**Black 96-well cell culture plate with lid**

**Who and why**
- Biology labs grow and test cells in small samples, read them by fluorescence from above with the lid off, and discard the plate.
- Light must not leak between samples.

**Volume**
- 500,000 a year.

**Must fit (ANSI/SLAS 1 to 4)**
- Footprint 127.76 × 85.48 mm, ±0.25. Plate height 14.35 mm, ±0.25.
- Short flange 2.41 mm high, ±0.38, with a flat ledge of at least 1.27 mm.
- 8 × 12 wells at 9 mm pitch, each centre within 0.35 mm of its place. A1 is 14.38 mm from the left edge and 11.24 mm from the rear edge.
- Adhesive sealing film, with the lid off.

**Targets**
- Wells: flat-bottomed, at least 330 µl to the brim, 250 µl in use, undersides at least 2 mm above the bench.
- With lid: no more than 20 mm high and 65 g empty.
- Lid: comes off with less than 0.3 N, so an empty plate stays put. Each lid returns to the same wells; put on backwards, it sits at least 5 mm too high somewhere.
- Gas reaches the cultures, dust doesn't, and condensate stays over its own well.

**Handling**
- Stacks of ten filled, lidded plates. Bare plates stack too.
- Robot grippers hold the long sides below the lid with 10 N.
- Spins at 1000 × g, standing on the lower edge.

**Environment**
- −80 to 60 °C, humid incubators, outside wiped with 70% ethanol. Single use.

**Maker**
- A labware firm with a toolroom, clean-room moulding, extrusion, printing and packing, and suppliers of machining, films, rubber, coatings and irradiation.

**Design reasoning**

**What the brief comes down to**

- The standards fix the outline, height, flange and well grid. I choose the wells, the structure between them, the walls above the flange and the whole lid.
- Stack: the lowest plate carries nine others. Each weighs 37 g plate + 18 g lid + 24 g liquid = 79 g, so the load is about 7 N; I allow 8.5 N.
- Spin: plate and liquid at 1000 × g give 0.061 kg × 1000 × 9.81 ≈ 600 N, carried from the well field out to the walls.
- Grip: 10 N on a thin side wall.

**1. Separate cups under a deck, not a block with holes**

A solid block round the wells would be the stiffest. At 122.7 × 80.7 × 11.7 mm, less 96 × 0.372 ml, it weighs about 84 g, over the limit before the lid is added. Its plastic would be 2.3 mm thick between neighbouring wells and 6 mm between diagonal ones, so it would sink and warp as it cools.

I hang 96 thin cups from a 1.2 mm deck instead. Each cup is 8 mm across at its neck, with walls and floor of about 0.7 mm. At 9 mm pitch this leaves about 1 mm between neighbours for mould steel. The underside is hollow and follows the outside steps, with side walls of about 1.2 mm.

**2. Well depth set by the bench and the brim**

- The well is 11 mm deep with a 0.7 mm floor, so its underside is 14.35 − 11 − 0.7 = 2.65 mm above the bench.
- The bore runs from 6.4 mm at the floor to 6.7 mm, then opens to 7 mm over the top 0.5 mm. It holds 372 µl. A well 1.5 mm shallower would hold about 323 µl and miss the target.
- Reading is from above, so the floor can be black like the walls. A clear floor would need a second material and would let light cross below the wells.

**3. Webs for the spin load**

Webs 0.7 mm thick at the root and 9.4 mm deep run along every row and column, from cup to cup and into the side walls. They reach down into the band that grippers hold.

- Spin: give each of the 12 cross webs 50 N over 80 mm. The moment is 50 × 80 / 8 = 500 N·mm. Web and deck strip have a section modulus of about 17 mm³, which gives about 29 MPa against a strength of 40 to 45 MPa. The lengthwise webs are ignored. So are the sharp web roots, where a stress factor of 40 / 29 ≈ 1.4 already reaches the strength, and the lid, which adds 0.018 × 1000 × 9.81 ≈ 177 N if it stays on. Its top would sag onto the well rims and bring the webs to as much as 29 × 777 / 600 ≈ 38 MPa. The spin isn't shown to hold: the webs need more thickness and blended roots, and the peak stress, lid included, must be worked out before release.
- Grip: put all 10 N midway between two webs 9 mm apart. On a strip 3.8 mm high and 1 mm thick at the flutes, 10 × 9 / 8 / 0.63 ≈ 18 MPa.

**4. A side in three steps**

- The flange has a flat ledge of 1.3 mm all round after its edge blends. The band above it has R1.5 corners, the flange's R3.2 less the 1.7 mm step between them. Sharper corners of R0.8 would narrow the ledge there to about 1.0 mm, 0.3 mm too little; measure it at all four corners.
- Above it, a grip band 124.3 × 82 mm ends at a shoulder 6.2 mm above the bench. Both long sides carry 81 upright flutes at 1 mm pitch, 0.2 mm deep. The ribs between them stay flush with the band, so jaws meet the same width.
- The upper wall steps in to 122.8 × 80.8 mm to make room for the lid. The lid's skirt ends 1.65 mm above the shoulder and leaves the band free.

**5. Rims in one plane**

The deck is sunk 0.6 mm. The outer rim and all well rims end at 14.35 mm, so film bonds round each well and a small spill lies in the gutters. A 0.3 mm raised arrowhead on the deck points at A1.

**6. A loose lid that fits one way**

A snap-on lid would need more force than the empty plate's 0.37 N weight, so the plate would lift with it. This lid rests by its own 0.18 N.

- Two ribs in each side of the skirt centre it with 0.25 mm of play a side. A close skirt all round would also centre it, but would choke the air path.
- Pads at the heads of these ribs land on the outer rim.
- The plate's upper corners are R1 at column 1 and R6.5 at column 12, and the lid matches them. Turned round, the lid's large inner corners overlap the plate's square ones by about 1.2 mm, so the skirt stops on the rim.

**7. Air in, drops kept apart**

Air passes up the side gap, through 0.8 mm over the rim and 0.3 mm under the condensation rings. There is one ring over each well, 8.4 mm inside and 0.5 mm high, and neighbours share a wall. I considered rings that dip between the well rims. The gutter is 1 mm wide at the top and narrows to 0.6 mm; a ring wall over 0.5 mm thick, with 0.25 mm of play each way, would rub.

**8. Stacks that load the walls, not the wells**

- A raised border on the lid, 1 mm high, has the outline of the plate's rim and is broken in the middle of each side. The next plate's flange stands on the lid's edge outside it.
- Eight feet inside the plate's walls have toes that centre it, with about 0.2 mm of play on a border and 0.3 mm on a bare rim. Bare plates nest 1.2 mm deep.
- The 8.5 N passes through the lid's pads into the outer wall. If only three pads bear, with the lid's own weight, 8.7 N / (3 × 0.72 mm²) ≈ 4.0 MPa.
- The lid's two large corners leave openings under the next flange, so air can enter as a stack is parted.

**Making**

- **Material:** medical polystyrene for both, black for the plate and clear for the lid. It shrinks about 0.5%, or 0.5 mm over the 99 mm well field. Polypropylene shrinks about three times as much, which makes the grid harder to hold, and it isn't as clear.
- **Plate:** injection moulded in a straight-pull tool, parted at the foot. At an estimated 15 s a shot, 500,000 take about 2,100 hours, so one cavity is enough. Drafts are 1° outside, 0.8° in the bores, 0.6° on the cups and 0.5° on the webs. A valve gate sits on the sunk deck between the four middle wells, where its mark stays below the film. Melt flows about 77 mm to the farthest corner, against 135 mm from a short edge.
- **Lid:** injection moulded, with 2° on the skirt (0.6° on a low land along each long side) and 5° on rings and border. It is gated at the skirt's edge, away from the rings.
- **Bought in:** polystyrene, pigment, bags, plasma treatment and irradiation. There are no fasteners or seals.

**Assembly**

1. Mould the plate and cool it flat.
2. Have the wells plasma-treated, so that cells attach.
3. Blow it clean with ionised air; inspect for short shots and leaks.
4. Mould the lid, match the round corners and lower it straight on.
5. Bag and label with the lot.
6. Have the bagged plates irradiated.

**Check against the brief**

| Target | Verdict |
|---|---|
| Footprint, height, flange height | Met as drawn: 127.76 × 85.48, 14.35 and 2.41 mm; measure first mouldings |
| Flange ledge | Met as drawn, 1.3 mm all round; measure first mouldings at all four corners |
| Well grid | Met as drawn; shrinkage to be tested |
| Sealing film | Rims in one plane; flatness and bond to be tested |
| Brim volume | Met, 372 µl |
| Bench clearance | Met, 2.65 mm |
| Lidded height and mass | Met, 17.35 mm and 55 g |
| Lid lift | Weight is 0.18 N; drag from a tilted or wet lid to be tested |
| Reversed lid | Met, 6.5 mm high at the column 1 end |
| Light between wells | To be tested |
| Gas, dust | Air path is open; exchange, dust and drying to be tested |
| Condensate | Held over its well on a level lid; to be tested |
| Stack of ten | Pads bear about 4.0 MPa by estimate; stack to be tested |
| Bare stacking | Met, nests 1.2 mm |
| Grip, 10 N | About 18 MPa by estimate; to be tested |
| Spin, 1000 × g | Not shown: about 29 MPa by estimate, without the lid or the sharp web roots; thicken the webs, blend their roots and work out the peak, then test |
| −80 to 60 °C, ethanol wipe | Polystyrene softens well above 60 °C; cold handling and repeated wipes to be tested |

Weak spots, which I accept:

- Nothing seals. A tipped plate spills, and an overfilled well or tilted lid can carry liquid across.
- Cells attach poorly to bare polystyrene, and labs are to grow them here, so the wells are plasma-treated and the bagged plates irradiated. This may yellow the lid; dose, sterility and cell growth are to be tested. Work that needs proteins not to attach needs another surface treatment, which this design doesn't include.
- Only the arrowhead and the corners mark orientation; there are no row letters or column numbers.
- Polystyrene can't be autoclaved and acetone attacks it.

design.py (build123d, millimetres) builds the pieces and their assembly, and ends with product, the parts list, where each made piece names the folder of its shop programs. Its other words: bodies: what moves as one, the first standing still; joints: a tree, each at 0 in the pose drawn; loose: taken away before the rest moves; stops: copies that meet at the end of a range; order: each copy with the way it comes from, and how far; show: about six seconds of the product at work; carries: the load of its use; yearly: how many are made in a year; spec: the ratings, loads, sizes and flows of such a product.

FILE: design.py
"""Black 96-well flat-bottomed microplate with a clear condensation-ring lid."""

from math import radians, tan

from build123d import *


WALL = 1.2
DRAFT = 1
EDGE_R, STEP_R = 0.3, 0.2  # blends of the ceilings and of the steps; the roots of webs, rings and ribs stay sharp

# Plate outside: flange, grip band, upper wall. ANSI/SLAS 1 to 3, short flange with a flat ledge of 1.3.
BASE_L, BASE_W, BASE_R = 127.76, 85.48, 3.2
FLANGE_H, PLATE_H = 2.41, 14.35
BAND_L, BAND_W, BAND_R, SHOULDER_Z = 124.3, 82, 1.5, 6.2
UPPER_L, UPPER_W = 122.8, 80.8
UPPER_R = (1, 6.5)  # corners at column 1 and at column 12: they key the lid
TOP_INSET = (PLATE_H - SHOULDER_Z) * tan(radians(DRAFT))
TOP_L, TOP_W = UPPER_L - 2 * TOP_INSET, UPPER_W - 2 * TOP_INSET
GRIP_COUNT, GRIP_PITCH, GRIP_R, GRIP_DEPTH = 81, 1, 0.4, 0.2

# Plate inside
FOOT_WALL, FOOT_POCKET_H = 1.5, 1.2  # the pocket takes the lid's border or the rim of the plate below
FOOT_X, FOOT_Y, FOOT_T = 45, 27, 0.8  # two stacking feet inside each wall
FOOT_REACH, STACK_PLAY, TOE_LEAD = 0.9, 0.3, 0.5  # over the rim below, beside it, and the lead-in
INSIDE_R = 0.6  # least corner radius of a pocket's outline
RIM_W, RIM_H, RIM_DRAFT = 1, 0.6, 5  # outer rim and well rims above the deck
DECK_Z = PLATE_H - RIM_H
UNDER_DECK_Z = DECK_Z - WALL
STEP_Z = SHOULDER_Z - WALL
MARK_X, MARK_Y, MARK_R, MARK_H = -56.5, 35.5, 2, 0.3

# Wells: ANSI/SLAS 4, A1 at the rear left, 14.38 and 11.24 from the edges; 372 microlitres each
COLUMNS, ROWS, PITCH = 12, 8, 9
MOUTH_D, THROAT_D, MOUTH_LEAD = 7, 6.7, 0.5
FLOOR_D, WELL_DEPTH, FLOOR_R, FLOOR_T = 6.4, 11, 0.3, 0.7
CUP_D, CUP_DRAFT, CUP_CHAMFER = 8, 0.6, 0.4  # walls of 0.7, which leave 1 of mould steel between neighbours
WEB_T, WEB_H, WEB_DRAFT = 0.7, 9.4, 0.5  # webs from cup to cup and on to the walls, down to the floors
WEB_L, WEB_W = UPPER_L - 2 * STEP_R, UPPER_W - 2 * STEP_R
FLOOR_Z = PLATE_H - WELL_DEPTH
FIELD_L, FIELD_W = (COLUMNS - 1) * PITCH, (ROWS - 1) * PITCH

LID_L, LID_W, LID_H, LID_DRAFT = 127, 85, 8.5, 2
LID_R = (2, 8.5)
CEILING_Z, SEAT_Z = LID_H - WALL, 6.5
RING_ID, RING_OD, RING_H, RING_DRAFT = 8.4, 9.5, 0.5, 5  # they hang over the gutters, 0.3 above the well rims for air
BORDER_T, BORDER_H, BORDER_BREAK = 1.1, 1, 9
LAND_L, LAND_H, LAND_DRAFT = 96, 4, 0.6  # steeper land low on each long skirt
SPACER_X, SPACER_Y, SPACER_T = 52, 29, 0.9
SPACER_LEAD, LID_PLAY = 1.5, 0.25
PAD_REACH, PAD_RAMP = 4.2, 2
LID_Z = PLATE_H - SEAT_Z
LID_LIFT = 40

# Handling: masses, weights in newtons, and where the fingers pinch
PLATE_G, LID_G = 37, 18
PLATE_N, LID_N = PLATE_G / 100, LID_G / 100
BOTH_N = PLATE_N + LID_N
ON_BAND = [0, -BAND_W / 2, (FLANGE_H + SHOULDER_Z) / 2]
ON_SKIRT = [0, -LID_W / 2, LID_Z + LID_H / 2]

SINK = 0.3  # how far a rib reaches into the wall that carries it


def lean(height, angle=DRAFT):
    return height * tan(radians(angle))


def outline(length, width, radii, z, inset=0):
    """A level rectangle with one corner radius at its left end and another at its right."""
    with BuildSketch(Plane.XY.offset(z)) as shape:
        Rectangle(length - 2 * inset, width - 2 * inset)
        for end, radius in zip((0, -1), radii):
            fillet(shape.vertices().group_by(Axis.X)[end], max(radius - inset, INSIDE_R))
    return shape.sketch


def hanging(sketch, depth, angle):
    """A level sketch drawn downward with draft."""
    with BuildPart() as body:
        extrude(sketch, depth, taper=angle)
        mirror(about=Plane(sketch.faces()[0]), mode=Mode.REPLACE)
    return body.part


def well_places():
    return GridLocations(PITCH, PITCH, COLUMNS, ROWS)


def wall_places(length, width, x, y):
    """Two places on each side of a rectangle, at +-x and +-y, each turned so that its own Y points inward."""
    sides = ((0, x, width), (90, y, length), (180, x, width), (270, y, length))
    return Locations(*[Rot(Z=angle) * Pos(way * along, -across / 2) for angle, along, across in sides for way in (-1, 1)])


def level(builder, z):
    """The flat face at this height."""
    return builder.faces().filter_by(Plane.XY).filter_by_position(Axis.Z, z - 0.01, z + 0.01)[0]


def turned(*profile):
    """A ring or plug about Z, from its (radius, z) corners."""
    with BuildPart() as body:
        with BuildSketch(Plane.XZ):
            Polygon(*profile, align=None)
        revolve(axis=Axis.Z)
    return body.part


def well_cup():
    """The outside of one well: a cup with a sloping rim above the deck. The blend at its neck is a chamfer"""
    bottom, neck = FLOOR_Z - FLOOR_T, CUP_D / 2
    foot = neck - lean(UNDER_DECK_Z - bottom, CUP_DRAFT)
    return turned((0, bottom), (foot - CUP_CHAMFER, bottom), (foot, bottom + CUP_CHAMFER), (neck, UNDER_DECK_Z - STEP_R),
                  (neck + STEP_R, UNDER_DECK_Z), (neck + STEP_R, DECK_Z), (neck, PLATE_H), (0, PLATE_H))


def well_bore():
    with BuildPart() as bore:
        add(turned((0, FLOOR_Z), (FLOOR_D / 2, FLOOR_Z), (THROAT_D / 2, PLATE_H - MOUTH_LEAD), (MOUTH_D / 2, PLATE_H), (0, PLATE_H)))
        fillet(level(bore, FLOOR_Z).edges(), FLOOR_R)
    return bore.part


def stacking_foot():
    """A rib that stands on the rim of a plate below (outer edge at y = 0); its toe centres that rim, or a lid's border."""
    toe, back = -STACK_PLAY, -FOOT_WALL
    with BuildPart() as foot:
        with BuildSketch(Plane.YZ):
            Polygon((back, 0), (toe - TOE_LEAD, 0), (toe, TOE_LEAD), (toe + lean(FOOT_POCKET_H - TOE_LEAD), FOOT_POCKET_H),
                    (FOOT_REACH, FOOT_POCKET_H), (FOOT_REACH + lean(STEP_Z - FOOT_POCKET_H), STEP_Z), (0, STEP_Z),
                    (0, FOOT_POCKET_H + SINK), (back, FOOT_POCKET_H + SINK), align=None)
        extrude(amount=FOOT_T / 2, both=True)
        draft(foot.faces().filter_by(Axis.X), Plane.XY.offset(STEP_Z), -DRAFT)
    return foot.part


def make_plate():
    base = (BASE_L, BASE_W, (BASE_R, BASE_R))
    band = (BAND_L, BAND_W, (BAND_R, BAND_R))
    upper = (UPPER_L, UPPER_W, UPPER_R)
    with BuildPart() as plate:
        # Flange, grip band and upper wall
        for shape, foot, top in ((base, 0, FLANGE_H), (band, FLANGE_H, SHOULDER_Z), (upper, SHOULDER_Z, PLATE_H)):
            extrude(outline(*shape, foot), top - foot, taper=DRAFT)
        for z in (FLANGE_H, SHOULDER_Z, PLATE_H):
            fillet(level(plate, z).edges(), STEP_R)

        with Locations(Rot(Z=0), Rot(Z=180)), Locations(Pos(0, GRIP_DEPTH - GRIP_R - BAND_W / 2, FLANGE_H + EDGE_R) * Rot(X=-DRAFT)):
            with GridLocations(GRIP_PITCH, 0, GRIP_COUNT, 1):
                Cylinder(GRIP_R, SHOULDER_Z - FLANGE_H, align=(Align.CENTER, Align.CENTER, Align.MIN), mode=Mode.SUBTRACT)

        # Hollow underside that follows the three steps
        for shape, wall, foot, top in ((base, FOOT_WALL, 0, FOOT_POCKET_H), (band, WALL, FOOT_POCKET_H, STEP_Z), (upper, WALL, STEP_Z, UNDER_DECK_Z)):
            extrude(outline(*shape, foot, wall), top - foot, taper=DRAFT, mode=Mode.SUBTRACT)
            fillet(level(plate, top).edges(), EDGE_R)

        # Deck, sunk inside the outer rim
        add(hanging(outline(*upper, PLATE_H, TOP_INSET + RIM_W), RIM_H, RIM_DRAFT), mode=Mode.SUBTRACT)
        fillet(level(plate, DECK_Z).edges(), STEP_R)

        # Arrowhead that points at well A1
        with BuildSketch(Plane.XY.offset(DECK_Z)), Locations((MARK_X, MARK_Y)):
            RegularPolygon(MARK_R, 3, rotation=-30)
        extrude(amount=MARK_H, taper=RIM_DRAFT)

        # Stacking feet
        foot = stacking_foot()
        with wall_places(TOP_L, TOP_W, FOOT_X, FOOT_Y):
            add(foot)

        # Webs along the rows and columns, which carry the wells and brace the gripped walls
        for columns, rows, length, width in ((1, ROWS, WEB_L, WEB_T), (COLUMNS, 1, WEB_T, WEB_W)):
            with BuildSketch(Plane.XY.offset(UNDER_DECK_Z), mode=Mode.PRIVATE) as webs:
                with GridLocations(PITCH, PITCH, columns, rows):
                    Rectangle(length, width)
            add(hanging(webs.sketch, WEB_H, WEB_DRAFT))

        # Wells
        cup, bore = well_cup(), well_bore()
        with well_places():
            add(cup)
            add(bore, mode=Mode.SUBTRACT)
    return plate.part


def spacer():
    """A rib on the inside of the skirt (y = 0) with a lead-in at its foot and a ramped resting pad at its head."""
    face = (LID_W - TOP_W) / 2 - WALL - LID_PLAY
    with BuildPart() as rib:
        with BuildSketch(Plane.YZ):
            Polygon((-SINK, 0), (0, 0), (face - lean(SEAT_Z - SPACER_LEAD, LID_DRAFT), SPACER_LEAD), (face, SEAT_Z),
                    (PAD_REACH, SEAT_Z), (PAD_REACH + PAD_RAMP, CEILING_Z), (-SINK, CEILING_Z), align=None)
        extrude(amount=SPACER_T / 2, both=True)
        draft(rib.faces().filter_by(Axis.X), Plane.XY, -DRAFT)
    return rib.part


def make_lid():
    skirt = (LID_L, LID_W, LID_R)
    border = (UPPER_L, UPPER_W, UPPER_R)
    with BuildPart() as lid:
        # Top and skirt
        extrude(outline(*skirt, 0), LID_H, taper=LID_DRAFT)
        fillet(level(lid, LID_H).edges(), EDGE_R)
        extrude(outline(*skirt, 0, WALL), CEILING_Z, taper=LID_DRAFT, mode=Mode.SUBTRACT)
        fillet(level(lid, CEILING_Z).edges(), EDGE_R)

        # Stacking border, broken in the middle of each side; it has the outline of the plate's rim, so the same toes locate on it
        extrude(outline(*border, LID_H), BORDER_H, taper=RIM_DRAFT)
        top = LID_H + BORDER_H
        add(hanging(outline(*border, top, BORDER_T), BORDER_H, RIM_DRAFT), mode=Mode.SUBTRACT)
        fillet(level(lid, top).edges(), STEP_R)
        for length, width in ((LID_L, BORDER_BREAK), (BORDER_BREAK, LID_W)):
            with BuildSketch(Plane.XY.offset(top), mode=Mode.PRIVATE) as gap:
                Rectangle(length, width)
            add(hanging(gap.sketch, BORDER_H, RIM_DRAFT), mode=Mode.SUBTRACT)

        # Lands on the long skirts
        with BuildSketch(Plane.YZ):
            edge = LID_W / 2
            Polygon((edge - SINK, 0), (edge, 0), (edge - lean(LAND_H, LAND_DRAFT), LAND_H), (edge - SINK, LAND_H), align=None)
            mirror(about=Plane.YZ)
        extrude(amount=LAND_L / 2, both=True)

        # Condensation rings, one over each well; neighbours share a wall
        inner, outer, slope = RING_ID / 2, RING_OD / 2, lean(RING_H, RING_DRAFT)
        ring = turned((inner, CEILING_Z), (inner + slope, CEILING_Z - RING_H), (outer - slope, CEILING_Z - RING_H), (outer, CEILING_Z))
        with well_places():
            add(ring)

        # Two spacers on each side
        rib = spacer()
        with wall_places(LID_L - 2 * WALL, LID_W - 2 * WALL, SPACER_X, SPACER_Y):
            add(rib)
    return lid.part


if __name__ == "__main__":
    assembly = Compound(children=[
        Location((0, 0, 0)) * make_plate(),  # Plate-1
        Location((0, 0, LID_Z)) * make_lid(),  # Lid-1
    ])

product = {
    "name": "Black 96-well microplate with lid",
    "yearly": 500000,
    "pieces": {
        "Plate": {"folder": "plate", "material": "PS medical", "finish": "black plastic"},
        "Lid": {"folder": "lid", "material": "PS medical", "finish": "clear"},
    },
    "bodies": {"plate": ["Plate-1"], "lid": ["Lid-1"]},
    # The skirt guides the lid only while it overlaps the plate; above that it is free in the hand
    "joints": [{"name": "lid", "type": "slide", "on": "plate", "moves": "lid", "at": [0, 0, PLATE_H],
                "axis": [0, 0, 1], "range": [0, LID_LIFT], "loose": True}],
    "stops": [{"joint": "lid", "at": 0, "between": ["Lid-1", "Plate-1"]}],
    "order": [{"put": ["Plate-1"]}, {"put": ["Lid-1"], "from": [0, 0, 1], "travel": 20}],
    "show": [{"move": {"lid": LID_LIFT}, "seconds": 2}, {"move": {"lid": LID_LIFT}, "seconds": 2}, {"move": {"lid": 0}, "seconds": 2}],
    "carries": [{"on": ["Lid-1"], "newtons": 8.5}],  # nine filled, lidded plates stacked on it weigh about 7 N; the rest is allowance
    "spec": {
        "grams": PLATE_G + LID_G,
        "size": [BASE_L, BASE_W, LID_Z + LID_H + BORDER_H],
        "mates": [["Plate-1", "SBS plate"], ["Plate-1", "wells 96"], ["Plate-1", "pitch 9"], ["Plate-1", "SBS top"], ["Lid-1", "SBS lid"]],
        "wetted": ["Plate-1", "Lid-1"], "meets": ["water", "ethanol"], "range_c": [-80, 60],
        "rcf": 1000,  # a spin-down with full wells
        "acts": [
            {"act": "take a bare plate from its stack", "mate": "SBS top", "grip": "Plate-1", "at": ON_BAND, "by": ["weight"],
             "curve": [[0, 0], [0.2, PLATE_N], [FOOT_POCKET_H, PLATE_N]], "source": "worked"},
            {"act": "lift", "mate": "bench", "grip": "Plate-1", "at": ON_BAND, "by": ["weight"],
             "curve": [[0, 0], [0.5, BOTH_N], [20, BOTH_N]], "source": "worked"},
            {"act": "plate lid off", "joint": "lid", "from": 0, "to": LID_LIFT, "grip": "Lid-1", "at": ON_SKIRT, "hold": "Plate-1",
             "by": ["weight"], "curve": [[0, 0], [0.2, LID_N], [LID_LIFT, LID_N]], "source": "worked"},
            {"act": "lower pipette tips into the wells", "mate": "tip 200", "hold": "Plate-1",
             "at": [-FIELD_L / 2, FIELD_W / 2, PLATE_H], "by": ["the well's floor"],
             "curve": [[0, 0], [WELL_DEPTH - 0.1, 0], [WELL_DEPTH, 1]], "source": "estimated: a light touch on the floor"},
            {"act": "plate lid on", "joint": "lid", "from": LID_LIFT, "to": 0, "grip": "Lid-1", "at": ON_SKIRT, "hold": "Plate-1",
             "by": ["weight"], "curve": [[LID_LIFT, -LID_N], [0.2, -LID_N], [0, 0]], "source": "worked"},
            {"act": "plate grip", "mate": "gripper jaws", "grip": "Plate-1", "at": ON_BAND, "by": ["jaw pads on the grip ribs"],
             "curve": [[0, 0], [0.5, 10]], "source": "usual: 5 to 15 N"},
            {"act": "plate in nest", "mate": "SBS nest", "grip": "Plate-1", "at": ON_BAND, "by": ["the nest's spring on the flange"],
             "curve": [[0, -BOTH_N], [1, 3], [FLANGE_H, 1]], "source": "usual: 1 to 25 N"},
            {"act": "stack on a lidded plate", "mate": "SBS lid", "grip": "Plate-1", "at": ON_BAND, "by": ["weight"],
             "curve": [[0, -BOTH_N], [BORDER_H - 0.1, -BOTH_N], [BORDER_H, 0]], "source": "worked"},
        ],
    },
}
